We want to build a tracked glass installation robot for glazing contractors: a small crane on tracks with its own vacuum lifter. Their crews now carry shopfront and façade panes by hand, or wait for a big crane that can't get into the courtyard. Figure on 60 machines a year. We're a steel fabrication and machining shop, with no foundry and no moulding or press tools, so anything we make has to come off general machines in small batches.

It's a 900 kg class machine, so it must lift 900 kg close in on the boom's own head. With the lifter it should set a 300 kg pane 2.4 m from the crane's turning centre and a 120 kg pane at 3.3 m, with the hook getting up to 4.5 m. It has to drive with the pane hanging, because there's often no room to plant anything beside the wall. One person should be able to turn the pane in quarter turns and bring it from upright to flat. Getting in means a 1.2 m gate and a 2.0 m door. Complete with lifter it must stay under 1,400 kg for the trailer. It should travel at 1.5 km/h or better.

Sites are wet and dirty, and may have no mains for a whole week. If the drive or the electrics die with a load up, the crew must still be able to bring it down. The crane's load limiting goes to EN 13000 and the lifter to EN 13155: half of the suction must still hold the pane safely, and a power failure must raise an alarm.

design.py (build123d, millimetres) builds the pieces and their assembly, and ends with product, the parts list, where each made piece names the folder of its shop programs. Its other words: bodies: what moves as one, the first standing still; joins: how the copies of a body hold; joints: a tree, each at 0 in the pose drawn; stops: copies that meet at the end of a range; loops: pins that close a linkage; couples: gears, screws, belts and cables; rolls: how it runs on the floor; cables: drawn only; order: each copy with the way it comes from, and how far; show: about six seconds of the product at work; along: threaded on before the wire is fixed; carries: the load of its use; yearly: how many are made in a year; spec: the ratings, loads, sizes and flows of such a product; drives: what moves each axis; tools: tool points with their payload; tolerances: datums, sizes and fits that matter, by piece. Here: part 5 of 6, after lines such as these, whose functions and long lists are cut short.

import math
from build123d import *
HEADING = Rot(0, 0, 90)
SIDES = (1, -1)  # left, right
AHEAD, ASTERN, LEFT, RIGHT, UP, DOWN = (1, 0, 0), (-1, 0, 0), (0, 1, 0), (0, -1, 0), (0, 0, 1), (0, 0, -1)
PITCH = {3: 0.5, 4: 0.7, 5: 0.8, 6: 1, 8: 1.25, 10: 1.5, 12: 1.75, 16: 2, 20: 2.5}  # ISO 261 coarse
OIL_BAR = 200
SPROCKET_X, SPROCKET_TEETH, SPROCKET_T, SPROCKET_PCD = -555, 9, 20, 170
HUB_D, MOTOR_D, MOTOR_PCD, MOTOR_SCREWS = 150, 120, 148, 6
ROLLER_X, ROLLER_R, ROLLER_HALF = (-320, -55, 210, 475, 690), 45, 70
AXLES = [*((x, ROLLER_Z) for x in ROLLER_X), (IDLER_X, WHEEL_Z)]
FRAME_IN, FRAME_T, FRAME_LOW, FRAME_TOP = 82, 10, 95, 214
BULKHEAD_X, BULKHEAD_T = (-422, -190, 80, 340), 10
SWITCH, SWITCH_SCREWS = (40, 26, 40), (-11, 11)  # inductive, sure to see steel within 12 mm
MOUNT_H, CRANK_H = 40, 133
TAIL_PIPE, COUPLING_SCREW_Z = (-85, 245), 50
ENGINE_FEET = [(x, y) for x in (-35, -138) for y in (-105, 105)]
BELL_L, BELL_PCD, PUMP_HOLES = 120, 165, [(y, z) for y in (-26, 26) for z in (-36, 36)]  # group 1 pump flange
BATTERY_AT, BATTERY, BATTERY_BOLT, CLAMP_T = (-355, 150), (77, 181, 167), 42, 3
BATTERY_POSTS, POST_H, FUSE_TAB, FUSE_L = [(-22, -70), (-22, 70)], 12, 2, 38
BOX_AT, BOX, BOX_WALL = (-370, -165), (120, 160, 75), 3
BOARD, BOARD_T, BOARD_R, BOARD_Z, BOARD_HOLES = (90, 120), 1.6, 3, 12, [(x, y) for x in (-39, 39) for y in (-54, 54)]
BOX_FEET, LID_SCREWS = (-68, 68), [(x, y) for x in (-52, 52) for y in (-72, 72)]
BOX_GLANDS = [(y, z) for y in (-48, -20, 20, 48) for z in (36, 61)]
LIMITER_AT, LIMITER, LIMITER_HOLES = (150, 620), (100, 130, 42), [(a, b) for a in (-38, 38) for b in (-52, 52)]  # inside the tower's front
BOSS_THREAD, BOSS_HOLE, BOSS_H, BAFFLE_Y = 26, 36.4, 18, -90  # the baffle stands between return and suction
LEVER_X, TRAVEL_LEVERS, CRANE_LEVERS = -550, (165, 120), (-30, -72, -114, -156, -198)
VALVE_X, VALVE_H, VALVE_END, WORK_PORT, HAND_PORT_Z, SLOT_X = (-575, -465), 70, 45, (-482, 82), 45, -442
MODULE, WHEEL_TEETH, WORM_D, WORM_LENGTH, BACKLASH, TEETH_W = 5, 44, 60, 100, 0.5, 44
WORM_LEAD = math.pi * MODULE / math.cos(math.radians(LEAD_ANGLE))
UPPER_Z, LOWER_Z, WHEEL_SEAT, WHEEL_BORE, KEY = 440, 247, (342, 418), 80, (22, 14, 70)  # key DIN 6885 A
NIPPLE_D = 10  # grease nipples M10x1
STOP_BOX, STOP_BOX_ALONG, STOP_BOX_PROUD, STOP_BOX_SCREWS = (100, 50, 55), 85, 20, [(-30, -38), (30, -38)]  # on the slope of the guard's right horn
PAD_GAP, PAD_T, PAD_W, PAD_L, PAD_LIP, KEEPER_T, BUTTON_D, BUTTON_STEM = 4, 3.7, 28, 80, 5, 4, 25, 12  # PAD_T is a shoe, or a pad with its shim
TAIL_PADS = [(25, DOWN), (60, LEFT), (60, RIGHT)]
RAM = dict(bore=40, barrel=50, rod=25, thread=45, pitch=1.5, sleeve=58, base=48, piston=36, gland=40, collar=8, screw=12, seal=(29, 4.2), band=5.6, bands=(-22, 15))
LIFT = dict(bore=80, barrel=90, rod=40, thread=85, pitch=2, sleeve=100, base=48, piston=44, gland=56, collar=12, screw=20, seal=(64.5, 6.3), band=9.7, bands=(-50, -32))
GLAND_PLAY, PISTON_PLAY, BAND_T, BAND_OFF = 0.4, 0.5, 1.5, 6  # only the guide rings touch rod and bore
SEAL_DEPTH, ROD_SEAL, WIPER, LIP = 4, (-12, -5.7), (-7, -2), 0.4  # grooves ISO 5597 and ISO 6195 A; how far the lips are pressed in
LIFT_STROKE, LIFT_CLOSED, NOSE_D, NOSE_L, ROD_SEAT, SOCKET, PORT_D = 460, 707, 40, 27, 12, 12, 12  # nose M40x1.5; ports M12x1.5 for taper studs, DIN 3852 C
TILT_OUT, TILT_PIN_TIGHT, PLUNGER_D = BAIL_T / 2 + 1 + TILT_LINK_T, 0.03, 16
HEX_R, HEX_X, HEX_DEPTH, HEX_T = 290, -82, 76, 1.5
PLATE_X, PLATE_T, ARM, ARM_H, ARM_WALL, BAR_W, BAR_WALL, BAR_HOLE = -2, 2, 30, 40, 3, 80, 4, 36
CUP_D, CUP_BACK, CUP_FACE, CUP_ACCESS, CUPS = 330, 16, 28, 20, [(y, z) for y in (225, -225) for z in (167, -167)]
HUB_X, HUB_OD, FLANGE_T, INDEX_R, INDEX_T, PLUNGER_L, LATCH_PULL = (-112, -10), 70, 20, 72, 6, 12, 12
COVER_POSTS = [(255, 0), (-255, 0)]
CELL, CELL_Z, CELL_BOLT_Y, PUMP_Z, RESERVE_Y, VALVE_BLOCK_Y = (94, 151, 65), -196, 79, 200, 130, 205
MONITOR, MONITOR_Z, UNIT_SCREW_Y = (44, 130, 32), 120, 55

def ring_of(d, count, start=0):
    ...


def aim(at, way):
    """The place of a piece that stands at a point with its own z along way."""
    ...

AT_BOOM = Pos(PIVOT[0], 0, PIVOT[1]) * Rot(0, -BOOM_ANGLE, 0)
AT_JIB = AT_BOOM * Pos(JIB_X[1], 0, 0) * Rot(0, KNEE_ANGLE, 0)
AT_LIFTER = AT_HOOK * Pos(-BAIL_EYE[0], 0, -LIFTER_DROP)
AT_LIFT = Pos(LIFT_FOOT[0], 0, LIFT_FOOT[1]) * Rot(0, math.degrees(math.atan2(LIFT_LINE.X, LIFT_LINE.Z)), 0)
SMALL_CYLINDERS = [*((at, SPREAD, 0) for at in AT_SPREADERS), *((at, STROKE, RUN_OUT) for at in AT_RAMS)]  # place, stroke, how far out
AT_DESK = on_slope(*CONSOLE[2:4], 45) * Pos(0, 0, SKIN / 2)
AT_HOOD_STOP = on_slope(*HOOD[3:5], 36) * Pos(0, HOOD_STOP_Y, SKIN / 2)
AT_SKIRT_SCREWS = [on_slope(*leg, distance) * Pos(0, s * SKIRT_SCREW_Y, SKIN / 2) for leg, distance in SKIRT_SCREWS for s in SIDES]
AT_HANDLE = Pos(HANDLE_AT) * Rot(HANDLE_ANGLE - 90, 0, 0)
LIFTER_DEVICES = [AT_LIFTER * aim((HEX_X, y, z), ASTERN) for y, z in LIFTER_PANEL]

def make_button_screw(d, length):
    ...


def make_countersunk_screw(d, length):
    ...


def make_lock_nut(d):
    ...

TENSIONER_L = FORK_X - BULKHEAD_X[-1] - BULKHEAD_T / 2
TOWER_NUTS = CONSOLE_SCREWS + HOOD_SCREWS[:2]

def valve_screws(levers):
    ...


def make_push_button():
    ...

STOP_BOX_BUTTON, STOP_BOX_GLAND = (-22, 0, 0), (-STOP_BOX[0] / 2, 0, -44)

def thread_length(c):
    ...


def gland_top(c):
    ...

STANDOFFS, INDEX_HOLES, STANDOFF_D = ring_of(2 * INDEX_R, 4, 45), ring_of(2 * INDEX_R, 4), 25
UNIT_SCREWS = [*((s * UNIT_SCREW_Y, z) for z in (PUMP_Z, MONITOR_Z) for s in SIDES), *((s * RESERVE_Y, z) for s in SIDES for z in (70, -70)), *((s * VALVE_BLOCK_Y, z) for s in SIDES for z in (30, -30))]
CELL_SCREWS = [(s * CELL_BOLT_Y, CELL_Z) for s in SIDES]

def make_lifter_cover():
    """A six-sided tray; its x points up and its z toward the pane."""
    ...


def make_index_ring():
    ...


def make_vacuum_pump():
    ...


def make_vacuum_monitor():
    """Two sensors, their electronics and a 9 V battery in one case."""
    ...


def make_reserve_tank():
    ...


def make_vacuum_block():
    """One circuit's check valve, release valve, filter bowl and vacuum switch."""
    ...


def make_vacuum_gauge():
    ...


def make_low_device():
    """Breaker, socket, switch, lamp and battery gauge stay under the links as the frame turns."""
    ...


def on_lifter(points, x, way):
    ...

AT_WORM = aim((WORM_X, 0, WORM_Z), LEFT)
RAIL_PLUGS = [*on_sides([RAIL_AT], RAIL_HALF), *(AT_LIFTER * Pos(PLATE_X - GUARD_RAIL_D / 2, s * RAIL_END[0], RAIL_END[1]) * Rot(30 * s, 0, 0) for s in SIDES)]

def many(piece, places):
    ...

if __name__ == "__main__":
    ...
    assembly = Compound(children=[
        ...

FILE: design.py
        *many(make_lock_nut(6), on_lifter(CELL_SCREWS, PLATE_X + PLATE_T, AHEAD)),  # Lifter battery nut
        *many(make_vacuum_pump(), on_lifter([(0, PUMP_Z)], PLATE_X, ASTERN)),  # Vacuum pump
        *many(make_vacuum_monitor(), on_lifter([(0, MONITOR_Z)], PLATE_X, ASTERN)),  # Vacuum monitor
        *many(make_reserve_tank(), on_lifter([(s * RESERVE_Y, 0) for s in SIDES], PLATE_X, ASTERN)),  # Reserve tank
        *many(make_vacuum_block(), on_lifter([(s * VALVE_BLOCK_Y, 0) for s in SIDES], PLATE_X, ASTERN)),  # Vacuum valve block
        *many(make_button_screw(6, 12), on_lifter(UNIT_SCREWS, PLATE_X + PLATE_T, AHEAD)),  # Back plate screw
        *many(make_button_screw(8, 16), on_lifter(STANDOFFS + COVER_POSTS, PLATE_X + PLATE_T, AHEAD) + on_lifter(COVER_POSTS, HEX_X, ASTERN)),  # Standoff screw
        AT_LIFTER * aim((HEX_X, 0, 0), AHEAD) * make_lifter_cover(),  # Lifter cover-1
        *many(make_vacuum_gauge(), LIFTER_DEVICES[:2]),  # Vacuum gauge
        *many(make_push_button(), LIFTER_DEVICES[2:4]),  # Release button
        LIFTER_DEVICES[4] * make_low_device(),  # Lifter breaker-1
        LIFTER_DEVICES[5] * make_low_device(),  # Charging socket-1
        LIFTER_DEVICES[6] * make_low_device(),  # Pump switch-1
        LIFTER_DEVICES[7] * make_low_device(),  # Vacuum warning lamp-1
        LIFTER_DEVICES[8] * make_low_device(),  # Battery gauge-1
        AT_LIFTER * Pos(HEX_X, 0, 0) * make_index_ring(),  # Index ring-1
        *many(make_countersunk_screw(8, 20), on_lifter(STANDOFFS, HEX_X - INDEX_T, ASTERN)),  # Index ring screw
    ])
    assembly.move(HEADING)


# The product

S355, S235, DC01, IRON, BRONZE, ACETAL = "structural steel S355", "mild steel S235", "steel DC01", "ductile iron", "phosphor bronze", "acetal (POM)"
BLACK, WHITE, YELLOW, RED, GRAPHITE, ZINC = "#1d2024 paint", "white paint", "#e2bc1a paint", "#b8213f paint", "#2f343b paint", "zinc steel"


def made(material, finish, *names, **more):
    return {name: {"folder": name.lower().replace(" ", "_"), "material": material, "finish": finish, **more} for name in names}


def standard(**sizes):
    return {name.replace("_", " "): {"bought": size} for name, size in sizes.items()}


def unit(name, finish, grams, *threads, material="steel"):
    return {"bought": name, "finish": finish, "material": material, "grams": grams, "threads": [t for batch in threads for t in batch]}


def thread(male, d, places, way, length, pitch=None):
    return [{"male": male, "d": d, "pitch": pitch or PITCH[d], "from": list(at), "to": list(Vector(at) + Vector(way) * length)} for at in places]


def female(*sizes):
    return thread(False, *sizes)


def male(*sizes):
    return thread(True, *sizes)


def seal_kit(c, size, rod_seal, wiper, piston_seal, *guides):
    """What is bought for a cylinder's grooves; the grams go with its size."""
    gland = f"{c['rod']}x{c['rod'] + 2 * SEAL_DEPTH}"
    seals = {rod_seal: f"U-cup rod seal {gland}x5.7, 400 bar", wiper: f"wiper with a scraping lip {gland}x5", piston_seal: f"double-acting piston seal {c['bore']}x{c['seal'][0]}x{c['seal'][1]}, 400 bar"}
    return {**{name: unit(f"{kind}, polyurethane", "#2f7fc4 plastic", 3 * size ** 2, material="TPU") for name, kind in seals.items()},
            **{name: {**unit(f"guide ring for {d} mm, {c['band']}x{BAND_T}, split, filled PTFE", "#7a5a35 plastic", 2 * size ** 2, material="PTFE"), "flexible": True} for name, d in zip(guides, (c["rod"], c["bore"]))}}


def n(name, first=1, last=None):
    """The copies first to last of a piece."""
    return [f"{name}-{k}" for k in range(first, (last or first) + 1)]


def batch(name, count, k):
    """The kth lot of count copies of a piece."""
    return n(name, count * k + 1, count * (k + 1))


def one(*names):
    return [f"{name}-1" for name in names]


def spot(at, x=0, y=0, z=0):
    return [round(v, 3) for v in (at * Pos(x, y, z)).position]


def along(at, way):
    return [round(v, 6) for v in (at * Pos(way)).position - at.position]


def on_site(v):
    """A point or direction of the machine, turned by HEADING."""
    return along(HEADING, v)


def put(copies, way=None, travel=None, **more):
    return {"put": copies, **({"from": on_site(way), "travel": travel} if way else {}), **more}


def fetch(copies, *path):
    return {"put": copies, "path": [on_site(move) for move in path]}


def group(name, *steps):
    return {"group": name, "steps": list(steps)}


def join(kind, these, those):
    return [[a, b, kind] for a in these for b in those]


def pairs(kind, these, those):
    return [[a, b, kind] for a, b in zip(these, those)]


ORIGIN = [(0, 0, 0)]
PANEL_THREAD, PORT_STUD, BOSS_STUD = male(22, ORIGIN, DOWN, 14, 1.5), male(PORT_D, ORIGIN, DOWN, 8, 1.5), male(BOSS_THREAD, ORIGIN, DOWN, 14, 1.5)
ENGINE, FINAL_DRIVE = "petrol engine 389 cm3, 8.7 kW at 3600 rpm, 12 V starter and 10 A charging coil", "hydraulic track drive: two-speed piston motor 12 / 5.5 cm3, shifting by pressure, planetary gearbox 25:1, spring brake 800 N m"
PUSH_BUTTON, IDLER_BEARING = "push button 22 mm with a guard ring, spring return, 12 V 10 A", "cylindrical roller bearing NJ204, 20x47x14"
SLEW_MOTOR, SWIVEL_HOOK, PLUNGER = "hydraulic orbital motor 80 cm3, 150 N m, SAE A, with a sprung brake 100 N m, lifted at 20 bar by oil from either port", "swivel hook with latch, grade 80, 1.12 t", "index plunger M16x1.5, hardened pin 10, stroke 12, spring return"

PIECES = {
    **made(S355, BLACK, "Left chassis side", "Right chassis side", "Beam sleeve", "Deck", "Crane seat", "Hood lug", "Outer track plate", "Left inner track plate", "Right inner track plate", "Motor plate", "Track web", "Bulkhead", "Sliding beam", "Spreader lug", "Spread flag",
           "Idler hub", "Idler wheel", "Fork arm", "Fork back", "Gear case", "Gear cover", "Upper bearing carrier", "Lower bearing carrier", "Worm cap", "Motor adapter", "Foot eye", "Rod eye", "Lift cylinder base", "Lift barrel",
           "Jib stem", "Jib arm", "Jib gusset", "Jib lug", "Hook link"),
    **made(S355, GRAPHITE, "Cylinder base", "Spreader base", "Spreader barrel", "Telescope barrel", "First extension", "First collar", "Second extension", "Tip collar", "Head lug", "Tie plate"),
    **made(S355, GRAPHITE, "Cylinder head sleeve", threads=female(RAM["thread"], ORIGIN, DOWN, thread_length(RAM), RAM["pitch"])),
    **made(S355, BLACK, "Lift head sleeve", threads=female(LIFT["thread"], ORIGIN, DOWN, thread_length(LIFT), LIFT["pitch"])),
    **made(IRON, ZINC, "Cylinder gland", threads=male(RAM["thread"], [(0, 0, -4)], DOWN, thread_length(RAM) - 4, RAM["pitch"]) + male(NOSE_D, [(0, 0, gland_top(RAM))], DOWN, NOSE_L - 3, 1.5)),
    **made(IRON, ZINC, "Spreader gland", threads=male(RAM["thread"], [(0, 0, -4)], DOWN, thread_length(RAM) - 4, RAM["pitch"])),
    **made(IRON, ZINC, "Lift gland", threads=male(LIFT["thread"], [(0, 0, -4)], DOWN, thread_length(LIFT) - 4, LIFT["pitch"])),
    **made(IRON, "cast iron", "Piston", "Lift piston"),
    **made(S355, "chrome", "Spreader rod", "Telescope rod", "Lift rod"),
    **made(S355, WHITE, "Base plate", "Spindle", "Column foot", "Slew dog", "Column", "Column cap", "Foot lug", "Head plate", "Boom", "Boom end plate", "Pivot boss", "Boom lug", "Hose eye", "Rod anchor", "Boom collar",
           "Front tilt link", "Rear tilt link"),
    **made(S355, ZINC, "Boom pad keeper", "Extension pad keeper"),
    **made(S355, RED, "Bail", "Bail ear", "Hub housing", "Hub flange", "Tilt fin", "Hub spindle", "Centre bar", "Cup arm", "Index ring"),
    **made(S235, RED, "Back plate", "Guard rail"),
    **made(S235, YELLOW, "Carrier pan", "Carrier web", "Carrier strap", "Counterweight"),
    **made(S235, WHITE, "Left tower side", "Right tower side", "Tower front", "Tank floor", "Tank baffle", "Tower top", "Tank boss", "Rail bracket", "Hand rail"),
    **made(DC01, WHITE, "Console cover", "Console side", "Hood lid", "Left hood side", "Right hood side"),
    **made(S235, GRAPHITE, "Guard side", "Guard drum"),
    **made(DC01, BLACK, "Console tray"),
    **made(DC01, ZINC, "Pad shim"),
    **made(S235, ZINC, "Step", "Grease cover", "Battery clamp", "Lifter battery clamp"),
    **made("steel C45", BLACK, "Roller", "Sprocket", "Axle cap", "Idler cap"),
    **made("steel C45", ZINC, "Axle", "Spindle spacer", "Spindle end plate", "Slew stop", "Pin washer", "Link spacer", "Bail sleeve", "Rod collar"),
    **made("alloy steel 42CrMo4", ZINC, "Long pin", "Short pin", "Clevis pin", "Tilt pin"),
    **made("case-hardening steel 16MnCr5", "steel", "Worm"),
    **made(BRONZE, "bronze", "Bush"),
    **made(ACETAL, "black plastic", "First shoe", "Second shoe", "Shoe peg", "Mouth pad", "Tail pad", "Tie slider"),
    **made("aluminium 6061-T6", "aluminium", "Guard spacer", "Standoff"),
    **made("aluminium 5052-H32", WHITE, "Lifter cover"),
    **made("FR4", "green", "Relay board"),
    **standard(Axle_bolt="ISO4017 M12x40", Tensioner_bolt="ISO4017 M16x35", Grease_cover_screw="ISO7380 M6x12", Sprocket_screw="ISO4762 M8x30", Travel_motor_screw="ISO4762 M10x45", Spread_switch_screw="ISO4762 M5x20",
               Wheel_bearing_inner_ring="BEARING 6204", Wheel_bearing_outer_ring="BEARING 6204", Gland_seal="ORING 36x2.5", Piston_socket_seal="ORING 24x3", Piston_screw="ISO4762 M12x30",
               Lift_gland_seal="ORING 76x2.5", Lift_piston_socket_seal="ORING 39x3", Lift_piston_screw="ISO4762 M20x40", Clevis_bolt="ISO4017 M8x12",
               Coupling_set_screw="ISO4026 M6x12", Terminal_screw="ISO4762 M5x10", Clinch_nut="CLINCH M6", Hose_clamp_screw="ISO4762 M6x30",
               Carrier_bolt="ISO4017 M16x45", Carrier_nut="ISO7040 M16", Counterweight_bolt="ISO4017 M16x30", Step_screw="ISO7380 M6x16", Mount_nut="ISO7040 M10", Bell_screw="ISO4762 M10x30",
               Pump_screw="ISO4762 M6x25", Box_screw="ISO7380 M6x12", Battery_rod="ROD M6x200", Battery_nut="ISO7040 M6", Board_screw="ISO4762 M3x8", Lid_screw="ISO4762 M4x16", Tower_bolt="ISO4017 M8x12", Valve_bolt="ISO4017 M8x16",
               Tray_screw="ISO7380 M6x12", Tray_nut="ISO7040 M6", Exhaust_plate_screw="ISO7380 M6x12", Exhaust_plate_nut="ISO7040 M6", Console_screw="ISO7380 M6x10", Hood_screw="ISO7380 M6x10", Base_bolt="ISO4017 M16x45", Case_dowel="ISO2338 12x32", Case_bolt="ISO4017 M16x140",
               Carrier_screw="ISO4762 M8x30", Spindle_bolt="ISO4017 M20x45", Worm_cap_screw="ISO4762 M8x20", Slew_motor_screw="ISO4762 M12x30", Slew_stop_screw="ISO4762 M16x45", Guard_screw="ISO4762 M8x70",
               Pin_bolt="ISO4017 M12x25", Pad_screw="ISO4762 M5x20", Slider_screw="ISO4762 M5x20", Cylinder_base_screw="ISO4762 M12x30", Rod_screw="ISO4762 M12x50",
               Limiter_screw="ISO7380 M6x12", Skirt_screw="ISO7380 M6x12", Skirt_nut="ISO7040 M6", Encoder_screw="ISO4762 M4x12", Stop_box_screw="ISO7380 M5x12", Boom_sensor_screw="ISO7380 M6x12", Jib_switch_screw="ISO10642 M5x12", Jib_stop_pin="ISO2338 10x50", Sling_pin="ISO2338 12x32",
               Link_bolt="ISO4017 M16x50", Link_nut="ISO7040 M16", Bail_screw="ISO4762 M12x55", Bail_nut="ISO7040 M12", Tilt_stop_pin="ISO2338 10x45", Cup_screw="ISO4762 M12x20", Lifter_battery_bolt="ISO4017 M6x80", Lifter_battery_nut="ISO7040 M6",
               Hand_pump_screw="ISO4762 M8x30", Hand_pump_nut="ISO7040 M8", Drum_screw="ISO7380 M6x16", Drum_nut="ISO7040 M6", Back_plate_screw="ISO7380 M6x12", Standoff_screw="ISO7380 M8x16", Index_ring_screw="ISO10642 M8x20"),
    **seal_kit(RAM, 1, "Rod seal", "Wiper", "Piston seal", "Rod guide ring", "Piston guide ring"),
    **seal_kit(LIFT, 2, "Lift rod seal", "Lift wiper", "Lift piston seal", "Lift rod guide ring", "Lift piston guide ring"),
    "Idler bearing inner ring": unit(IDLER_BEARING, "steel", 35),
    "Idler bearing outer ring": unit(IDLER_BEARING, "steel", 75),
    "Wheel seal": unit("shaft seal 28x47x7 with a dust lip, NBR", "black rubber", 14, material="rubber NBR"),
    **{f"{name} grommet": unit(f"rubber grommet for {hole}", "black rubber", grams, material="rubber NBR")
       for name, hole, grams in (("Travel hose", "a hole of 100 in 8", 20), ("Spread hose", "a hole of 56 in 8", 11), ("Crane hose", "a hole of 100 in 3", 15), ("Hose slot", "a slot of 520x36 in 3", 50), ("Hood", "a hole of 110 in 2", 15), ("Lifter", "a hole of 20 in 2", 3))},
    "Hose clamp": unit("twin hose clamp 2x10 with cover plate", "black plastic", 40, material="PA6"),
    "Grease nipple": unit("grease nipple DIN 71412 C M10x1", ZINC, 14, male(NIPPLE_D, ORIGIN, DOWN, 6, 1)),
    "Clevis washer": unit("washer ISO 7093 M8", ZINC, 6),
    "Spindle shim": unit("shims DIN 988 70x90, picked to preload the bearings", "steel", 38),
    "Worm shim": unit("shims DIN 988 63x80, picked to preload the bearings", "steel", 29),
    "Tail shim": unit("shim washers 13x24, picked to suit the tubes", "steel", 4),
    "Lashing ring": unit("screw-in lashing ring M12, 1 t", ZINC, 190, male(12, ORIGIN, DOWN, FRAME_T)),
    "Rubber track": unit("rubber track 230x72x48 with steel cords and cores", "#3a3a38 rubber", 52000, material="rubber"),
    "Track tensioner": unit("grease tensioner with recoil spring, 12 kN", BLACK, 4200, female(16, ORIGIN, UP, 26), female(16, [(0, 0, TENSIONER_L)], DOWN, 26)),
    "Travel motor": unit(FINAL_DRIVE, BLACK, 13000, female(10, [(x, y, -FRAME_IN) for x, y in ring_of(MOTOR_PCD, MOTOR_SCREWS)], UP, 18)),
    "Travel hub": unit(FINAL_DRIVE, GRAPHITE, 11000, female(8, [(x, y, -SPROCKET_T / 2) for x, y in ring_of(SPROCKET_PCD, SPROCKET_TEETH)], DOWN, 12)),
    "Nose nut": unit("lock nut KM8, M40x1.5", ZINC, 85, female(NOSE_D, ORIGIN, UP, 9, 1.5)),
    "Port elbow": unit("hydraulic elbow, taper stud M12x1.5, 24 degree cone", ZINC, 70, PORT_STUD),
    "Holding valve": unit("hydraulic load-holding valve, 250 bar, on a swivelling taper stud M12x1.5", ZINC, 550, PORT_STUD),
    "Lift holding valve": unit("hydraulic load-holding valve, 250 bar, on a swivelling taper stud M12x1.5, with pressure sensors in both lines, 0.5 to 4.5 V", ZINC, 650, PORT_STUD),
    "Engine mount": unit("rubber buffer 50x40, studs M10", "black rubber", 190, male(10, ORIGIN, DOWN, 23), male(10, [(0, 0, MOUNT_H)], UP, 32)),
    "Engine block": unit(ENGINE, "aluminium", 25000, female(10, [(0, y, z) for y, z in ring_of(BELL_PCD, 4, 45)], ASTERN, 20), material="aluminium"),
    "Engine fan cover": unit(ENGINE, "#c01f45 paint", 3000),
    "Engine fuel tank": unit(ENGINE, "#d8d2c4 paint", 6500),
    "Engine air cleaner": unit(ENGINE, "black plastic", 3500),
    "Coupling": unit("jaw coupling size 28, keyed bores 25 and 14", "aluminium", 550, female(6, [(28, 0, COUPLING_SCREW_Z)], ASTERN, 12), material="aluminium"),
    "Bell housing": unit("bell housing, SAE J609 B to group 1 pump", "aluminium", 1300, female(6, [(z, y, BELL_L) for y, z in PUMP_HOLES], DOWN, 16), material="aluminium"),
    "Gear pump": unit(f"hydraulic tandem gear pump 4.3 + 1.6 cm3, {OIL_BAR} bar", "aluminium", 2600, material="aluminium"),
    "Hand pump": unit(f"hydraulic hand pump 25 cm3, with check valves, relief {OIL_BAR} bar and a sealed lever", BLACK, 3600),
    "Starter battery": unit("lead battery 12 V 18 Ah", "black plastic", 5800, female(5, [(*post, BATTERY[2] + POST_H) for post in BATTERY_POSTS], DOWN, POST_H), material="PP"),
    "Battery fuse": unit("strip fuse 30 A in a terminal holder", "red plastic", 15, material="PA6"),
    "Control box": unit("enclosure 160x120x81, IP66", "#e0a21c plastic", 330, female(4, [(x, y, BOX[2]) for x, y in LID_SCREWS], DOWN, 14), female(3, [(x, y, BOARD_Z) for x, y in BOARD_HOLES], DOWN, 9), material="PC"),
    "Control box lid": unit("lid with gasket for enclosure 160x120", "#e0a21c plastic", 120, material="PC"),
    "Cable gland": unit("cable gland M16x1.5, IP68", "black plastic", 9, male(16, ORIGIN, DOWN, 8, 1.5), material="PA6"),
    "Gland nut": unit("lock nut M16x1.5 for cable glands", "black plastic", 2, female(16, ORIGIN, UP, 5, 1.5), material="PA6"),
    "Filler breather": unit("filler breather cap M26x1.5 with dipstick", "black plastic", 80, BOSS_STUD, material="PA6"),
    "Return filter": unit("hydraulic return filter 25 um, 30 L/min, with a dip pipe, a clogging indicator and two capped ports", ZINC, 950, BOSS_STUD, material="aluminium"),
    "Suction strainer": unit("hydraulic suction strainer with hose tails 20 and 8", ZINC, 300, BOSS_STUD),
    "Leak oil fitting": unit("hydraulic banjo fitting M26x1.5 with two outlets 6L", ZINC, 250, BOSS_STUD),
    "Drain plug": unit("magnetic screw plug DIN 910 M26x1.5 with its seal", ZINC, 110, BOSS_STUD),
    "Load limiter": unit("load moment limiter to EN 13000, PL d, with a level sensor, ten spool inputs, and outputs for a relay, a lamp and a 2 A solenoid, 12 V 4 A, IP67", "black plastic", 650, female(6, [(x, y, 0) for x, y in LIMITER_HOLES], UP, 12), material="aluminium"),
    "Boom sensor": unit("cable reel length and angle sensor, 3 m, two-core wire, CAN, 12 V 1 W", "black plastic", 600, material="aluminium"),
    **{name: unit("inductive proximity sensor 40x40x26, flush, range 15 mm, normally open, two-wire, 12 V, IP68", "#e0a21c plastic", 90, female(5, [(x, 0, 0) for x in SWITCH_SCREWS], RIGHT, 10), material="PA6")
       for name in ("Jib switch", "Spread switch")},
    "Slew encoder": unit("absolute multi-turn magnetic encoder, CAN, 12 V 1 W, IP67", "aluminium", 160, material="aluminium"),
    "Encoder magnet": unit("encoder magnet in a screw M8", ZINC, 10, male(8, ORIGIN, DOWN, 12)),
    "Stop box": unit("enclosure 100x50x55 for one 22 mm device, with cable gland, IP66", "#e2bc1a plastic", 140, female(22, [STOP_BOX_BUTTON], DOWN, 14, 1.5), female(5, [(x, -STOP_BOX[1] / 2, z) for x, z in STOP_BOX_SCREWS], LEFT, 10), material="PC"),
    **{f"{name} valve bank": unit(f"hydraulic valve bank, {len(levers)} spools, relief {OIL_BAR} bar{more}, dump solenoid 12 V 20 W", BLACK, grams,
                                  female(8, [(LEVER_X, y, VALVE_H + 30) for y in levers], DOWN, 16), female(8, [(x, y, 0) for x, y in valve_screws(levers)], UP, 16))
       for name, levers, more, grams in (("Travel", TRAVEL_LEVERS, "", 4500), ("Crane", CRANE_LEVERS, ", 100 bar on the slewing ports, which drain at rest, a two-way position switch on each spool, a hand pump port behind a check valve", 10000))},
    "Travel lever": unit("valve lever M8 with knob 38", "red plastic", 130, male(8, ORIGIN, DOWN, 14)),
    "Crane lever": unit("valve lever M8 with knob 24", "black plastic", 110, male(8, ORIGIN, DOWN, 14)),
    "Emergency stop button": unit("emergency stop button 22 mm, latching, 2 NC, 10 A", "red plastic", 60, PANEL_THREAD, material="PA6"),
    "Key switch": unit("key switch 22 mm, off, run, start, 12 V 15 A", "black plastic", 70, PANEL_THREAD, material="PA6"),
    "Bridging switch": unit("key switch 22 mm, spring return, 12 V 1 A", "black plastic", 70, PANEL_THREAD, material="PA6"),
    "Signal lamp": unit("LED signal lamp with buzzer on a stalk, 12 V 3 W", "#d9c23a plastic", 140, PANEL_THREAD, material="PC"),
    "Exhaust plate": unit("engraved warning plate 160x60x2: engine exhaust kills, never run the engine in closed rooms", YELLOW, 50, material="aluminium"),
    "Rail plug": unit("ribbed rubber plug for tube 25x2", "black rubber", 4, material="rubber EPDM"),
    "Jib buffer": unit("ribbed rubber plug for tube 75x35", "black rubber", 35, material="rubber EPDM"),
    "Panel nut": unit("ring nut M22x1.5 for panel devices", "black plastic", 3, female(22, ORIGIN, UP, 6, 1.5), material="PA6"),
    **{f"{name} bearing {ring}": unit(f"taper roller bearing {size}", "steel", grams) for name, size, weights in (("Upper", 32018, (620, 1130)), ("Lower", 32014, (300, 540)), ("Worm", 30208, (140, 290))) for ring, grams in zip(("cup", "cone"), weights)},
    "Upper lip seal": unit("shaft seal 110x140x10, NBR", "black rubber", 95, material="rubber NBR"),
    "Lower lip seal": unit("shaft seal 80x110x10, NBR", "black rubber", 75, material="rubber NBR"),
    "Worm wheel": unit(f"worm wheel, module {MODULE}, {WHEEL_TEETH} teeth, throated, aluminium bronze CuAl10Fe5Ni5, keyed bore {WHEEL_BORE}", "bronze", 13100, material="bronze"),
    "Wheel key": unit("parallel key DIN 6885 A 22x14x70", "steel", 160),
    "Slew motor": unit(SLEW_MOTOR, BLACK, 7200),
    "Slew motor shaft": unit(SLEW_MOTOR, "steel", 500),
    "Swivel eye": unit(SWIVEL_HOOK, RED, 520),
    "Hook": unit(SWIVEL_HOOK, RED, 680),
    "Index plunger body": unit(PLUNGER, ZINC, 70, male(PLUNGER_D, ORIGIN, DOWN, PLUNGER_L, 1.5)),
    "Hub handle": unit("ball handle M8x80", ZINC, 45, male(8, ORIGIN, DOWN, 11)),
    "Index plunger pin": unit(PLUNGER, "black plastic", 40),
    "Suction cup": unit(f"suction cup {CUP_D} mm, rubber lip on an aluminium plate with a ball seat and hose clips", "black rubber", 2400, female(12, ORIGIN, UP, 20), material="aluminium"),
    "Lifter battery": unit("lead battery 12 V 7 Ah", "black plastic", 2400, material="ABS"),
    "Vacuum pump": unit("diaphragm vacuum pump 12 V 48 W, 28 L/min, to 0.85 bar of vacuum", "aluminium", 1500, female(6, [(0, y, 0) for y, _ in UNIT_SCREWS[:2]], UP, 11), material="aluminium"),
    "Vacuum monitor": unit("vacuum monitor to EN 13155 with two sensors set to 0.72 bar, power failure alarm and its own 9 V battery, 12 V 1 W", "black plastic", 220, female(6, [(0, s * UNIT_SCREW_Y, 0) for s in SIDES], UP, 11), material="ABS"),
    "Reserve tank": unit("vacuum reserve tank 0.5 L", "aluminium", 350, female(6, [(x, 0, 0) for x in (-70, 70)], UP, 11), material="aluminium"),
    "Vacuum valve block": unit("vacuum valve block with check valve, 12 V release valve, filter and vacuum switch, on at 0.75 bar and off at 0.8", "brass", 520, female(6, [(x, 0, 0) for x in (-30, 30)], UP, 11), material="aluminium"),
    "Vacuum gauge": unit("vacuum gauge 50 mm, 1/8 NPT, panel thread M22", "#c9ccd0 plastic", 80, PANEL_THREAD, material="ABS"),
    "Release button": unit(PUSH_BUTTON, "black plastic", 35, PANEL_THREAD, material="PA6"),
    "Lifter breaker": unit("resettable thermal fuse 22 mm, 12 V 15 A", "black plastic", 30, PANEL_THREAD, material="PA6"),
    "Charging socket": unit("keyed two-pole socket 22 mm with cap, 12 V 15 A", "black plastic", 25, PANEL_THREAD, material="PA6"),
    "Pump switch": unit("rotary switch 22 mm, off, on, 12 V 10 A", "black plastic", 35, PANEL_THREAD, material="PA6"),
    "Vacuum warning lamp": unit("LED lamp, green and red, with buzzer, 22 mm, 9 to 12 V 0.5 W", "#d5d8d2 plastic", 25, PANEL_THREAD, material="PC"),
    "Battery gauge": unit("LED battery gauge 22 mm, 12 V 0.2 W", "black plastic", 20, PANEL_THREAD, material="PC"),
}

HANDS = ("left", "right")
WHEELS = [*(f"roller {i + 1}" for i in range(len(ROLLER_X))), "idler"]
U, V = along(AT_BOOM, AHEAD), along(AT_BOOM, UP)
BACK_U, BACK_V = [-c for c in U], [-c for c in V]
LIFT_UP, LIFT_DOWN, LIFT_OUTWARD = (along(AT_LIFT, way) for way in (UP, DOWN, AHEAD))


def rod_set(k):
    """What moves with the rod of the kth small cylinder."""
    return [*n("Piston", k + 1), *n("Piston seal", k + 1), *batch("Piston guide ring", 2, k), *n("Piston socket seal", k + 1), *n("Piston screw", k + 1), f"{('Spreader', 'Telescope')[k // 2]} rod-{k % 2 + 1}"]


def gland_rings(k):
    return [*(f"{name}-{k + 1}" for name in ("Gland seal", "Rod seal", "Wiper")), *batch("Rod guide ring", 2, k)]


def barrel_set(k):
    """What stays with the barrel of the kth small cylinder: barrel, base and gland come first."""
    own = ("Spreader barrel", "Spreader base", "Spreader gland") if k < 2 else ("Telescope barrel", "Cylinder base", "Cylinder gland", "Nose nut")
    return [*(f"{name}-{k % 2 + 1}" for name in own), *gland_rings(k), *(f"{name}-{k + 1}" for name in ("Cylinder head sleeve", "Port elbow", "Holding valve"))]


def wheel(k, i):
    """The turning pieces of the ith wheel of side k."""
    return n("Roller", 5 * k + i + 1) if i < len(ROLLER_X) else n("Idler hub", k + 1) + n("Idler wheel", k + 1)


def wheel_rings(ring, k, i):
    """The inner or outer rings of that wheel's two bearings."""
    return batch(f"Wheel bearing {ring} ring", 2, 5 * k + i) if i < len(ROLLER_X) else batch(f"Idler bearing {ring} ring", 2, k)


def tilt_pin(k):
    """The kth pin of the tilt links, with its washer and bolt."""
    return [f"Tilt pin-{k + 1}", f"Clevis washer-{k + 6}", f"Clevis bolt-{k + 6}"]


LIFTER_CONTROLS = [*n("Vacuum gauge", 1, 2), *n("Release button", 1, 2), *one("Lifter breaker", "Charging socket", "Pump switch", "Vacuum warning lamp", "Battery gauge")]
HOOD_SIDES, INNER_PLATES, SLEEVES = one("Left hood side", "Right hood side"), one("Left inner track plate", "Right inner track plate"), n("Beam sleeve", 1, 4)
LIFT_GLAND_RINGS, LIFT_PISTON_RINGS = one("Lift gland seal", "Lift rod seal", "Lift wiper") + n("Lift rod guide ring", 1, 2), one("Lift piston seal", "Lift piston socket seal") + n("Lift piston guide ring", 1, 2)
BODIES = {"frame": one("Deck")}
for k, hand in enumerate(HANDS):
    counts = {"Rubber track": 1, "Outer track plate": 1, "Motor plate": 1, "Track web": 1, "Bulkhead": len(BULKHEAD_X), "Sliding beam": 2, "Spreader lug": 2, "Spread flag": 1, "Lashing ring": 1, "Axle": 6, "Wheel bearing inner ring": 10, "Idler bearing inner ring": 2, "Axle cap": 10, "Idler cap": 2, "Axle bolt": 12,
              "Fork arm": 2, "Fork back": 1, "Track tensioner": 1, "Tensioner bolt": 2, "Grease cover": 1, "Grease cover screw": 2, "Travel motor": 1, "Travel motor screw": MOTOR_SCREWS, "Clevis pin": 1, "Clevis washer": 1, "Clevis bolt": 1}
    BODIES[f"{hand} track frame"] = [c for name, count in counts.items() for c in batch(name, count, k)] + [INNER_PLATES[k]] + rod_set(k)
    BODIES[f"{hand} sprocket"] = n("Travel hub", k + 1) + n("Sprocket", k + 1) + batch("Sprocket screw", SPROCKET_TEETH, k)
    BODIES |= {f"{hand} {name}": wheel(k, i) + wheel_rings("outer", k, i) + batch("Wheel seal", 2, 6 * k + i) for i, name in enumerate(WHEELS)}
BODIES |= {
    "worm": one("Worm", "Slew motor shaft", "Encoder magnet") + n("Worm bearing cone", 1, 2),
    "column": [*one("Spindle", "Wheel key", "Worm wheel", "Spindle spacer", "Spindle shim", "Spindle end plate", "Spindle bolt", "Upper bearing cone", "Lower bearing cone", "Column foot", "Slew dog", "Column", "Column cap", "Guard drum", "Stop box"), *n("Emergency stop button", 3),
               *(c for name in ("Foot lug", "Head plate", "Guard side", "Long pin", "Pin washer", "Pin bolt", "Grease nipple", "Hose clamp", "Stop box screw", "Drum screw", "Drum nut") for c in n(name, 1, 2)), *n("Hose clamp screw", 1, 4), *n("Guard spacer", 1, 8), *n("Guard screw", 1, 8)],
    "lift barrel": [*one("Foot eye", "Lift cylinder base", "Lift barrel", "Lift head sleeve", "Lift gland", "Lift holding valve"), *LIFT_GLAND_RINGS, *n("Bush", 3, 4), *n("Port elbow", 5)],
    "lift rod": one("Lift piston", "Lift piston screw", "Lift rod", "Rod eye") + LIFT_PISTON_RINGS + n("Bush", 5, 6),
    "boom": [*one("Boom", "Boom end plate", "Boom sensor", "Pivot boss", "Hose eye", "Rod anchor", "Boom collar", "Boom pad keeper", "Short pin", "Rod screw"), *n("Grease nipple", 3), *n("Pin washer", 3), *n("Pin bolt", 3), *n("First shoe", 2),
             *(c for name in ("Boom lug", "Bush", "Boom sensor screw", "Shoe peg", "Rod collar") for c in n(name, 1, 2)), *n("Pad shim", 1, 3), *n("Mouth pad", 1, 3), *n("Pad screw", 1, 3), *rod_set(2)],
    "first extension": [*one("First extension", "First collar", "First shoe", "Extension pad keeper", "Tie plate", "Tie slider"), *n("Second shoe", 2), *n("Shoe peg", 3, 6), *n("Tail shim", 1, 3), *n("Tail pad", 1, 3), *n("Pad shim", 4, 6), *n("Mouth pad", 4, 6), *n("Pad screw", 4, 6),
                        *n("Slider screw", 1, 2), *n("Cylinder base screw", 1, 2), *barrel_set(2), *barrel_set(3)],
    "second extension": [*one("Second extension", "Second shoe", "Tip collar", "Head lug", "Jib switch", "Jib stop pin", "Jib stem", "Jib arm", "Jib gusset", "Jib lug", "Jib buffer", "Sling pin"), *n("Clevis pin", 5), *n("Clevis washer", 5), *n("Clevis bolt", 5),
                         *n("Jib switch screw", 1, 2), *n("Shoe peg", 7, 8), *n("Tail shim", 4, 6), *n("Tail pad", 4, 6), *n("Rod collar", 3, 4), *n("Rod screw", 2), *rod_set(3)],
    "hook links": [*n("Hook link", 1, 2), *n("Link bolt", 1, 2), *n("Link nut", 1, 2), *n("Link spacer", 1, 2)],
    "swivel eye": one("Swivel eye"),
    "hook": one("Hook"),
    "bail": one("Bail", "Bail sleeve", "Bail screw", "Bail nut") + n("Bail ear", 1, 2) + n("Tilt stop pin", 1, 2),
    "front links": n("Front tilt link", 1, 2) + tilt_pin(0) + tilt_pin(2),
    "rear links": n("Rear tilt link", 1, 2) + tilt_pin(1) + tilt_pin(3) + n("Index plunger body", 1),
    "lifter hub": [*one("Hub housing", "Hub flange", "Tilt fin", "Hub handle"), *n("Index plunger body", 2), *n("Bush", 7, 8)],
    "tilt latch": n("Index plunger pin", 1),
    "turn latch": n("Index plunger pin", 2),
    "cup frame": [*one("Hub spindle", "Centre bar", "Back plate", "Guard rail", "Lifter battery", "Lifter battery clamp", "Vacuum pump", "Vacuum monitor", "Lifter cover", "Index ring"), *LIFTER_CONTROLS, *n("Pin washer", 4), *n("Pin bolt", 4), *n("Panel nut", 6, 14), *n("Rail plug", 3, 4), *n("Back plate screw", 1, len(UNIT_SCREWS)),
                  *(c for name in ("Cup arm", "Lifter battery bolt", "Lifter battery nut", "Reserve tank", "Vacuum valve block") for c in n(name, 1, 2)),
                  *(c for name in ("Suction cup", "Cup screw", "Index ring screw", "Lifter grommet") for c in n(name, 1, 4)), *n("Standoff", 1, 6), *n("Standoff screw", 1, 8)],
}

# Welds are MAG fillets; the tank's are leak-tested, those of the hood and console are stitched. Their beads are not drawn
# The spindle's weld in the foot and those of the cylinders' bases fill their grooves right through; the first is tested by ultrasound, the others at 1.5 times the oil's pressure.
# Screws without a lock nut, and the nose nuts, are set with thread lock.
CHASSIS_SIDES, TOWER_SIDES = one("Left chassis side", "Right chassis side"), one("Left tower side", "Right tower side")
JOINS = [
    *join("weld", CHASSIS_SIDES, SLEEVES + one("Deck", "Crane seat")), *join("weld", n("Hood lug", 1, 2), one("Deck")),
    *join("weld", n("Spreader lug", 5, 6), CHASSIS_SIDES[1:]), *join("weld", n("Spreader lug", 7, 8), CHASSIS_SIDES[:1]),
    *join("weld", n("Carrier web", 1, 2) + n("Carrier strap", 1, 2), one("Carrier pan")),
    *join("weld", TOWER_SIDES, one("Tower front", "Tank floor", "Tower top")), *pairs("weld", one("Tank floor", "Tower top", "Tower top"), one("Tower front", "Tower front", "Tank floor")),
    *join("weld", n("Tank boss", 1, 2), one("Tower top")), *join("weld", n("Tank boss", 3, 5) + one("Tank baffle"), one("Tank floor")),
    *join("weld", n("Console side", 1, 2) + n("Rail bracket", 1, 2), one("Console cover")), *join("weld", n("Rail bracket", 1, 2), one("Hand rail")), *join("weld", HOOD_SIDES, one("Hood lid")),
    *pairs("press", n("Clinch nut", 1, 8), [side for side in TOWER_SIDES for _ in TOWER_NUTS]), *join("press", n("Rail plug", 1, 2), one("Hand rail")), *join("press", n("Rail plug", 3, 4), one("Guard rail")),
    *pairs("press", one("Upper bearing cup", "Upper lip seal", "Lower bearing cup", "Lower lip seal", "Upper bearing cone", "Lower bearing cone"),
           one("Upper bearing carrier", "Upper bearing carrier", "Lower bearing carrier", "Lower bearing carrier", "Spindle", "Spindle")),
    *join("press", n("Worm bearing cone", 1, 2), one("Worm")), *join("press", n("Case dowel", 1, 4), one("Gear case")),
    *join("weld", one("Spindle", "Slew dog", "Column") + n("Foot lug", 1, 2), one("Column foot")), *join("weld", one("Spindle", "Column cap") + n("Foot lug", 1, 2) + n("Head plate", 1, 2), one("Column")),
    *join("weld", n("Guard side", 1, 2), one("Guard drum")),
    *pairs("weld", one("Foot eye", "Lift cylinder base", "Lift barrel", "Lift rod"), one("Lift cylinder base", "Lift barrel", "Lift head sleeve", "Rod eye")),
    *pairs("press", n("Bush", 1, 8), [c for c in one("Pivot boss", "Foot eye", "Rod eye", "Hub housing") for _ in SIDES]),
    *join("weld", one("Boom end plate", "Pivot boss", "Hose eye", "Rod anchor", "Boom collar") + n("Boom lug", 1, 2), one("Boom")),
    *pairs("weld", one("First collar", "Tip collar", "Jib stem", "Jib gusset", "Jib gusset", "Jib lug"), one("First extension", "Second extension", "Jib arm", "Jib stem", "Jib arm", "Jib arm")),
    *join("weld", one("Second extension", "Tip collar"), one("Head lug")), *join("press", one("Sling pin", "Jib buffer"), one("Jib arm")),
    *join("press", n("Shoe peg", 1, 2), one("Boom")), *join("press", n("Tail pad", 1, 3) + n("Shoe peg", 3, 6), one("First extension")), *join("press", n("Tail pad", 4, 6) + n("Shoe peg", 7, 8) + one("Jib stop pin"), one("Second extension")),
    *join("weld", one("Hub housing", "Tilt fin"), one("Hub flange")), *join("weld", n("Bail ear", 1, 2), one("Bail")), *join("press", n("Tilt stop pin", 1, 2), one("Bail")),
    *join("press", n("Tilt pin", 1) + n("Tilt pin", 3), n("Front tilt link", 1, 2)), *join("press", n("Tilt pin", 2) + n("Tilt pin", 4), n("Rear tilt link", 1, 2)),
    *join("weld", n("Cup arm", 1, 2) + one("Hub spindle"), one("Centre bar")), *join("weld", n("Cup arm", 1, 2) + one("Guard rail"), one("Back plate")),
]
for k in range(2):
    inner, outer = [INNER_PLATES[k]], n("Outer track plate", k + 1)
    JOINS += [*join("weld", inner + outer, n("Track web", k + 1) + batch("Bulkhead", len(BULKHEAD_X), k)), *join("weld", inner, batch("Sliding beam", 2, k) + batch("Spreader lug", 2, k) + n("Motor plate", k + 1) + n("Spread flag", k + 1)),
              *join("weld", batch("Fork arm", 2, k), n("Fork back", k + 1)), *join("weld", n("Idler hub", k + 1), n("Idler wheel", k + 1))]
    for i in range(len(AXLES)):
        JOINS += join("press", wheel_rings("outer", k, i) + batch("Wheel seal", 2, 6 * k + i), wheel(k, i)[:1]) + join("press", wheel_rings("inner", k, i), n("Axle", 6 * k + i + 1))
for k in range(4):
    JOINS += join("weld", barrel_set(k)[1:2] + n("Cylinder head sleeve", k + 1), barrel_set(k)[:1])


def cylinder_steps(k):
    """The gland goes onto the rod from the piston's end, so that its seals pass no cross hole."""
    at, stroke, run_out = SMALL_CYLINDERS[k]
    out, back, (piston, *seals, screw, ram), number, travel = along(at, UP), along(at, DOWN), rod_set(k), k + 1, stroke - run_out + 150
    barrel, base, gland, *_ = barrel_set(k)
    return [group(f"barrel {number} for honing", put([barrel]), put(n("Cylinder head sleeve", number), out, 20)),
            group(f"barrel {number}", put([f"@barrel {number} for honing"]), put([base], back, 20)),
            group(f"piston {number}", put([piston]), put(seals, in_place="opened")),
            group(f"gland {number}", put([gland]), put(gland_rings(k), in_place="opened")),
            group(f"rod {number}", put([ram]), put([f"@gland {number}"], back, travel), put([f"@piston {number}"], back, 20), put([screw], back, 60)),
            group(f"cylinder {number}", put([f"@barrel {number}"]), put([f"@rod {number}"], out, travel))]


def track_steps(k):
    s, hand, number = SIDES[k], HANDS[k], k + 1
    outward, inward = (0, s, 0), (0, -s, 0)
    steps = [group(f"{hand} frame", put([INNER_PLATES[k]]), put(batch("Bulkhead", len(BULKHEAD_X), k), outward, 30), put(n("Outer track plate", number), outward, 30), put(n("Track web", number), UP, 50),
                   put(n("Motor plate", number), inward, 30), put(batch("Sliding beam", 2, k), inward, 30), put(batch("Spreader lug", 2, k) + n("Spread flag", number), inward, 30)),
             group(f"{hand} fork", put(n("Fork back", number)), put(n("Fork arm", 2 * k + 1), LEFT, 30), put(n("Fork arm", 2 * k + 2), RIGHT, 30)),
             group(f"{hand} tensioner", put([f"@{hand} fork"]), put(n("Track tensioner", number), ASTERN, 30), put(n("Tensioner bolt", 2 * k + 1), AHEAD, 300)),
             group(f"{hand} drive", put(n("Travel motor", number) + n("Travel hub", number)), put(n("Sprocket", number), outward, 130), put(batch("Sprocket screw", SPROCKET_TEETH, k), outward, 130))]
    for i, name in enumerate(WHEELS):
        ends, seals = [list(rings) for rings in zip(wheel_rings("inner", k, i), wheel_rings("outer", k, i))], batch("Wheel seal", 2, 6 * k + i)
        steps.append(group(f"{hand} {name}", put(wheel(k, i)[:1]), *(put([c], LEFT, 110) for c in wheel(k, i)[1:]), put(n("Axle", 6 * k + i + 1), LEFT, 170), put(ends[0], LEFT, 50), put(ends[1], RIGHT, 50),
                           put(seals[:1], LEFT, 40), put(seals[1:], RIGHT, 40)))
    caps, bolts = batch("Axle cap", 10, k) + batch("Idler cap", 2, k), batch("Axle bolt", 12, k)
    return steps + [group(f"{hand} track unit", put([f"@{hand} frame"]), put([f"@{hand} tensioner"], DOWN, 160), fetch(n("Tensioner bolt", 2 * k + 2), (-45, 0, 0), (0, 0, -140)),
                          *(put([f"@{hand} {name}"], DOWN, 110) for name in WHEELS[:-1]), put([f"@{hand} idler"], AHEAD, 200),
                          put(caps[::2], LEFT, 40), put(caps[1::2], RIGHT, 40), put(bolts[::2], LEFT, 50), put(bolts[1::2], RIGHT, 50),
                          put([f"@{hand} drive"], outward, 320), put(batch("Travel motor screw", MOTOR_SCREWS, k), inward, 140),
                          put(n("Grease cover", number) + n("Lashing ring", number), outward, 30), put(batch("Grease cover screw", 2, k), outward, 30), put(n("Rubber track", number), in_place="wound"))]


def flanks(name, count, travel):
    """Copies that go in from the left and from the right."""
    return [put(batch(name, count, 0), LEFT, travel), put(batch(name, count, 1), RIGHT, travel)]


def pad_steps(k):
    """The shoe of a mouth and its pegs, the three shims and pads, their keeper and their screws; the upper ones come in sideways, under the cylinders."""
    shims, pads, screws = ([fetch(n(name, 3 * k + i + 1), Vector(U) * length, Vector(way) * 120) for i, way in enumerate((LEFT, RIGHT, LEFT))] for name, length in (("Pad shim", PAD_L + 20), ("Mouth pad", PAD_L + 20), ("Pad screw", 28)))
    return [fetch(n(SHOES[k], 2), Vector(U) * (PAD_L + 20), Vector(BACK_V) * 120), put(batch("Shoe peg", 2, 2 * k), BACK_V, 120), *shims, *pads, put(one(("Boom pad keeper", "Extension pad keeper")[k]), BACK_V, 200), *screws]


DESK_UP, DESK_DOWN, SHOES = along(AT_DESK, UP), along(AT_DESK, DOWN), ("First shoe", "Second shoe")
CLEVIS_WAYS = (("Clevis pin", 65), ("Clevis washer", -20), ("Clevis bolt", -25))
# A track is levered on with its tensioner let down, and seals and grommets are stretched or squeezed into their places
ORDER = [
    group("centre frame", put(SLEEVES), put(CHASSIS_SIDES[:1], LEFT, 70), put(CHASSIS_SIDES[1:], RIGHT, 70), put(one("Crane seat"), UP, 60), put(one("Deck"), UP, 30), put(n("Hood lug", 1, 2), UP, 30),
          put(n("Spreader lug", 5, 6), RIGHT, 50), put(n("Spreader lug", 7, 8), LEFT, 50)),
    *(step for k in range(4) for step in cylinder_steps(k)), *track_steps(0), *track_steps(1),
    group("carrier", put(one("Carrier pan")), put(n("Carrier web", 1, 2), UP, 130), *flanks("Carrier strap", 1, 30)),
    group("power unit", put(one("Engine block", "Engine fan cover", "Engine fuel tank", "Engine air cleaner")), put(one("Coupling"), AHEAD, 60), put(one("Coupling set screw"), UP, 320), put(one("Bell housing"), AHEAD, 120), put(n("Bell screw", 1, 4), AHEAD, 160),
          put(one("Gear pump"), AHEAD, 60), put(n("Pump screw", 1, 4), AHEAD, 140)),
    group("control box", put(one("Control box")), put(n("Cable gland", 1, len(BOX_GLANDS)), ASTERN, 30), fetch(n("Gland nut", 1, len(BOX_GLANDS)), (12, 0, 0), (0, 0, 80)), put(one("Relay board"), UP, 80), put(n("Board screw", 1, 4), UP, 80), put(one("Control box lid"), UP, 20), put(n("Lid screw", 1, 4), UP, 30)),
    *(group(f"{hand} tower side", put([side]), put(batch("Clinch nut", len(TOWER_NUTS), k), (0, -s, 0), 70)) for k, (hand, s, side) in enumerate(zip(HANDS, SIDES, TOWER_SIDES))),
    group("tank tower", put(one("Tower front")), put(one("Tank floor"), ASTERN, 60), put(one("Tank baffle"), RIGHT, 190), put(n("Tank boss", 3, 5), DOWN, 30), put(one("Tower top"), UP, 120), put(n("Tank boss", 1, 2), UP, 50), put(["@left tower side"], LEFT, 60), put(["@right tower side"], RIGHT, 60)),
    group("valve tower", put(["@tank tower"]), put(one("Crane hose grommet", "Hose slot grommet"), in_place="opened"), put(one("Filler breather", "Return filter"), UP, 180), put(one("Suction strainer", "Leak oil fitting", "Drain plug"), DOWN, 500),
          put(one("Travel valve bank", "Crane valve bank"), UP, 200), put(n("Valve bolt", 1, 8), DOWN, 640), put(one("Load limiter"), ASTERN, 360), put(n("Limiter screw", 1, 4), AHEAD, 120),
          put(one("Hand pump"), LEFT, 70), put(n("Hand pump screw", 1, 4), LEFT, 90), fetch(n("Hand pump nut", 1, 4), (0, -24, 0), (-340, 0, 0))),
    group("console shell", put(one("Console cover")), *flanks("Console side", 1, 30), put(n("Rail bracket", 1, 2), UP, 80), put(one("Hand rail"), LEFT, 600)),
    group("console", put(["@console shell"]), *flanks("Rail plug", 1, 30), put(one("Console tray"), UP, 90), put(n("Tray screw", 1, 4), UP, 100), put(n("Tray nut", 1, 4), DOWN, 200), put(one("Exhaust plate"), ASTERN, 30), put(n("Exhaust plate screw", 1, 2), ASTERN, 40), put(n("Exhaust plate nut", 1, 2), AHEAD, 340), put(one("Emergency stop button", "Key switch", "Bridging switch"), DESK_UP, 140),
          put(n("Panel nut", 1, 3), DESK_DOWN, 190), put(one("Signal lamp"), UP, 110), put(n("Panel nut", 4), DOWN, 200)),
    group("hood shell", put(one("Hood lid")), put(HOOD_SIDES[:1], LEFT, 30), put(HOOD_SIDES[1:], RIGHT, 30)),
    group("hood", put(["@hood shell"]), put(n("Emergency stop button", 2), along(AT_HOOD_STOP, UP), 250), put(n("Panel nut", 5), along(AT_HOOD_STOP, DOWN), 260),
          *(put(batch(name, 2, k), along(at, way), travel) for k, at in enumerate(AT_SKIRT_SCREWS[::2]) for name, way, travel in (("Skirt screw", UP, 40), ("Skirt nut", DOWN, 490)))),
    group("spindle for grinding", put(one("Column foot")), put(one("Spindle"), DOWN, 30)),
    group("column", put(["@spindle for grinding"]), put(one("Slew dog"), DOWN, 290), put(one("Column"), UP, 30), put(one("Column cap"), UP, 30), *flanks("Foot lug", 1, 40), *flanks("Head plate", 1, 40)),
    group("gear cover", put(one("Gear cover")), put(one("Upper bearing carrier"), UP, 30), put(n("Carrier screw", 1, 6), UP, 60), put(one("Upper bearing cup", "Upper bearing cone"), UP, 60), put(one("Upper lip seal"), UP, 30),
          put(n("Grease nipple", 4) + one("Slew stop"), UP, 50), put(one("Slew stop screw"), UP, 60)),
    group("gear base", put(one("Base plate")), put(one("Lower bearing carrier"), DOWN, 30), put(n("Carrier screw", 7, 12), DOWN, 100)),
    group("gear case", put(one("Gear case")), put(n("Case dowel", 1, 2), DOWN, 30), put(n("Case dowel", 3, 4), UP, 30)),
    group("slewing gear", put(["@column"]), put(["@gear cover"], DOWN, 260), fetch(one("Wheel key"), (14, 0, 0), (0, 0, -190)), put(one("Worm wheel"), DOWN, 190), put(one("Spindle shim"), DOWN, 110), put(one("Spindle spacer"), DOWN, 110), put(["@gear case"], DOWN, 220), put(["@gear base"], DOWN, 100),
          put(one("Lower bearing cup", "Lower bearing cone"), DOWN, 50), put(one("Spindle end plate"), DOWN, 30), put(one("Spindle bolt"), DOWN, 60), put(one("Lower lip seal"), DOWN, 40), put(n("Case bolt", 1, 4), UP, 150),
          put(one("Worm"), LEFT, 330, lead=WORM_LEAD, at=on_site(spot(AT_WORM))), put(n("Worm bearing cup", 1) + n("Worm bearing cone", 1), LEFT, 80), put(n("Worm bearing cup", 2) + n("Worm bearing cone", 2), RIGHT, 80),
          *flanks("Worm shim", 1, 60), put(one("Encoder magnet"), RIGHT, 70), put(one("Motor adapter"), LEFT, 60), put(one("Worm cap"), RIGHT, 60), *flanks("Worm cap screw", 4, 70), put(one("Slew motor", "Slew motor shaft"), LEFT, 90), put(n("Slew motor screw", 1, 2), LEFT, 220),
          put(one("Slew encoder"), RIGHT, 60), put(n("Encoder screw", 1, 2), RIGHT, 60)),
    group("lift barrel for honing", put(one("Lift barrel")), put(one("Lift head sleeve"), LIFT_UP, 20)),
    group("lift barrel", put(["@lift barrel for honing"]), put(one("Lift cylinder base"), LIFT_DOWN, 20), put(one("Foot eye"), LIFT_DOWN, 20)),
    group("lift gland", put(one("Lift gland")), put(LIFT_GLAND_RINGS, in_place="opened")),
    group("lift piston", put(one("Lift piston")), put(LIFT_PISTON_RINGS, in_place="opened")),
    group("lift rod", put(one("Lift rod")), put(one("Rod eye"), LIFT_UP, 20), put(["@lift gland"], LIFT_DOWN, 180), put(["@lift piston"], LIFT_DOWN, 20), put(one("Lift piston screw"), LIFT_DOWN, 80)),
    group("lift cylinder", put(["@lift barrel"]), put(["@lift rod"], LIFT_UP, 180), put(n("Bush", 3) + n("Bush", 5), LEFT, 60), put(n("Bush", 4) + n("Bush", 6), RIGHT, 60), put(one("Lift holding valve") + n("Port elbow", 5), LIFT_OUTWARD, 30)),
    group("outer boom", put(one("Boom")), put(one("Pivot boss"), LEFT, 110), put(one("Rod anchor"), V, 80), *flanks("Boom lug", 1, 30), put(one("Hose eye"), LEFT, 30), put(one("Boom collar"), U, 30), put(one("Boom end plate"), BACK_U, 30)),
    group("first extension", put(one("First extension")), put(one("First collar"), U, 30)),
    group("second extension", put(one("Second extension")), put(one("Tip collar"), U, 70), put(one("Head lug"), BACK_V, 60)),
    *(group(f"{name} with pads", put([f"@{name} extension"]), *(put(n(piece, 3 * k + i + 1), along(AT_BOOM, way), 110) for i, (_, way) in enumerate(TAIL_PADS) for piece in ("Tail shim", "Tail pad")),
            put(batch("Shoe peg", 2, 2 * k + 1), V, 110), put(one(SHOES[k]), V, 110))
      for k, name in enumerate(("first", "second"))),
    group("second with switch", put(["@second with pads"]), put(one("Jib stop pin"), LEFT, 90), put(one("Jib switch"), U, 320), put(n("Jib switch screw", 1, 2), LEFT, 60), put(n("Rod collar", 3), BACK_U, 1300), put(n("Rod collar", 4), U, 70)),
    group("telescope cylinders", put(one("Tie plate")), put(["@cylinder 3"], U, 900), put(n("Nose nut", 1), BACK_U, 900), put(["@cylinder 4"], V, 90), put(n("Cylinder base screw", 2), BACK_U, 900)),
    group("driven extension", put(["@first with pads"]), put(["@telescope cylinders"], BACK_U, 2100), put(n("Nose nut", 2), U, 900), put(one("Cylinder base screw"), U, 900)),
    group("boom", put(["@outer boom"]), put(n("Bush", 1), LEFT, 60), put(n("Bush", 2), RIGHT, 60), put(n("Rod collar", 1), U, 1100), put(n("Rod collar", 2), BACK_U, 320), put(["@driven extension"], U, 1050), *pad_steps(0), put(one("Rod screw"), BACK_U, 320),
          fetch(one("Tie slider"), Vector(BACK_U) * 60, Vector(LEFT) * 120), *(fetch([c], Vector(BACK_U) * 60, Vector(LEFT) * 120) for c in n("Slider screw", 1, 2)),
          put(["@second with switch"], U, 1300), *pad_steps(1), put(n("Rod screw", 2), U, 90), put(n("Port elbow", 3, 4) + n("Holding valve", 3, 4), V, 60), put(one("Boom sensor"), BACK_U, 30), put(n("Boom sensor screw", 1, 2), BACK_U, 90)),
    group("guard shell", put(one("Guard drum")), *flanks("Guard side", 1, 30)),
    group("guard", put(["@guard shell"]), *flanks("Drum screw", 1, 30), *(fetch(n("Drum nut", k + 1), (0, -20 * s, 0), (440, 0, 0)) for k, s in enumerate(SIDES))),
    group("jib", put(one("Jib stem")), put(one("Jib arm"), U, 40), put(one("Jib gusset"), BACK_V, 600), put(one("Jib lug"), DOWN, 60)),
    group("jib with pin", put(["@jib"]), put(one("Sling pin"), along(AT_JIB, UP), 40), put(one("Jib buffer"), along(AT_JIB, AHEAD), 60)),
    group("lifter hub", put(one("Hub housing")), put(one("Hub flange"), ASTERN, 30), put(one("Tilt fin"), ASTERN, 30)),
    group("bail", put(one("Bail")), *flanks("Bail ear", 1, 30)),
    group("cup frame", put(one("Centre bar")), put(n("Cup arm", 1), UP, 30), put(n("Cup arm", 2), DOWN, 30), put(one("Hub spindle"), ASTERN, 60), put(one("Back plate"), ASTERN, 170), put(one("Guard rail"), ASTERN, 170)),
    group("lifter cover", put(one("Lifter cover")), put(LIFTER_CONTROLS, ASTERN, 40), put(n("Panel nut", 6, 14), AHEAD, 100)),
    group("tilt hub", put(["@lifter hub"]), put(n("Bush", 7), ASTERN, 160), put(n("Bush", 8), AHEAD, 50), put(one("Hub handle"), along(AT_HANDLE, UP), 30)),
    group("lifter", put(["@cup frame"]), put(n("Lifter grommet", 1, 4), AHEAD, 70), *(put(n("Rail plug", k + 1), along(RAIL_PLUGS[k], UP), 30) for k in (2, 3)),
          put(n("Standoff", 1, 6) + one("Lifter battery", "Vacuum pump", "Vacuum monitor") + n("Reserve tank", 1, 2) + n("Vacuum valve block", 1, 2), ASTERN, 170), put(one("Lifter battery clamp"), ASTERN, 170),
          put(n("Back plate screw", 1, len(UNIT_SCREWS)) + n("Standoff screw", 1, 6), AHEAD, 70), put(n("Lifter battery bolt", 1, 2), ASTERN, 170), put(n("Lifter battery nut", 1, 2), AHEAD, 70), put(n("Suction cup", 1, 4), AHEAD, 30), put(n("Cup screw", 1, 4), ASTERN, 220), put(["@lifter cover"], ASTERN, 170),
          put(one("Index ring"), ASTERN, 80), put(n("Index ring screw", 1, 4) + n("Standoff screw", 7, 8), ASTERN, 90), put(["@tilt hub"], ASTERN, 120), put(n("Pin washer", 4), ASTERN, 140), put(n("Pin bolt", 4), ASTERN, 150),
          put(n("Front tilt link", 1) + n("Rear tilt link", 1), LEFT, 500), put(n("Front tilt link", 2) + n("Rear tilt link", 2), RIGHT, 500), put(n("Tilt pin", 1, 2), RIGHT, 450), put(["@bail"], UP, 260), put(n("Tilt pin", 3, 4), RIGHT, 450),
          put(n("Clevis washer", 6, 9), LEFT, 400), put(n("Clevis bolt", 6, 9), LEFT, 400), put(n("Tilt stop pin", 1, 2), RIGHT, 450), put(n("Index plunger body", 1) + n("Index plunger pin", 1), LEFT, 450),
          put(n("Index plunger body", 2) + n("Index plunger pin", 2), ASTERN, 200)),
    put(["@centre frame"]), put(one("Travel hose grommet", "Spread hose grommet"), in_place="opened"),
    *(fetch(n("Grease nipple", 5 + k), (0, 0, 15), (0, 60 * s, 0)) for k, s in enumerate(2 * SIDES)),
    put(["@cylinder 1"], LEFT, 640), put(["@cylinder 2"], RIGHT, 640),
    *(fetch(n(name, k + 3), (way, 0, 0), (0, -60 * s, 0)) for k, s in enumerate(SIDES) for name, way in CLEVIS_WAYS),
    *(fetch(n(name, k + 1), (0, 0, 12), (way, 0, 0), (0, 0, -160)) for k, way in enumerate((-90, 90)) for name in ("Port elbow", "Holding valve")),
    put(n("Spread switch", 1, 2), DOWN, 120), *flanks("Spread switch screw", 2, 70),
    put(["@left track unit"], LEFT, 650), put(["@right track unit"], RIGHT, 650),
    *(fetch(n(name, k + 1), (way, 0, 0), (0, -22 * s, 0), (0, 0, -170)) for k, s in enumerate(SIDES) for name, way in CLEVIS_WAYS),
    put(["@carrier"], ASTERN, 200), *(fetch(batch("Carrier bolt", 2, k), (0, 70 * s, 0), (0, 0, 140)) for k, s in enumerate(SIDES)), *(fetch(batch("Carrier nut", 2, k), (0, -30 * s, 0), (0, 0, -290)) for k, s in enumerate(SIDES)),
    put(n("Engine mount", 1, 4), UP, 80), put(n("Mount nut", 1, 4), DOWN, 330), put(["@power unit"], UP, 60), *(fetch(n("Mount nut", 5 + k), (0, 0, 18), (0, math.copysign(250, y), 0)) for k, (_, y) in enumerate(ENGINE_FEET)),
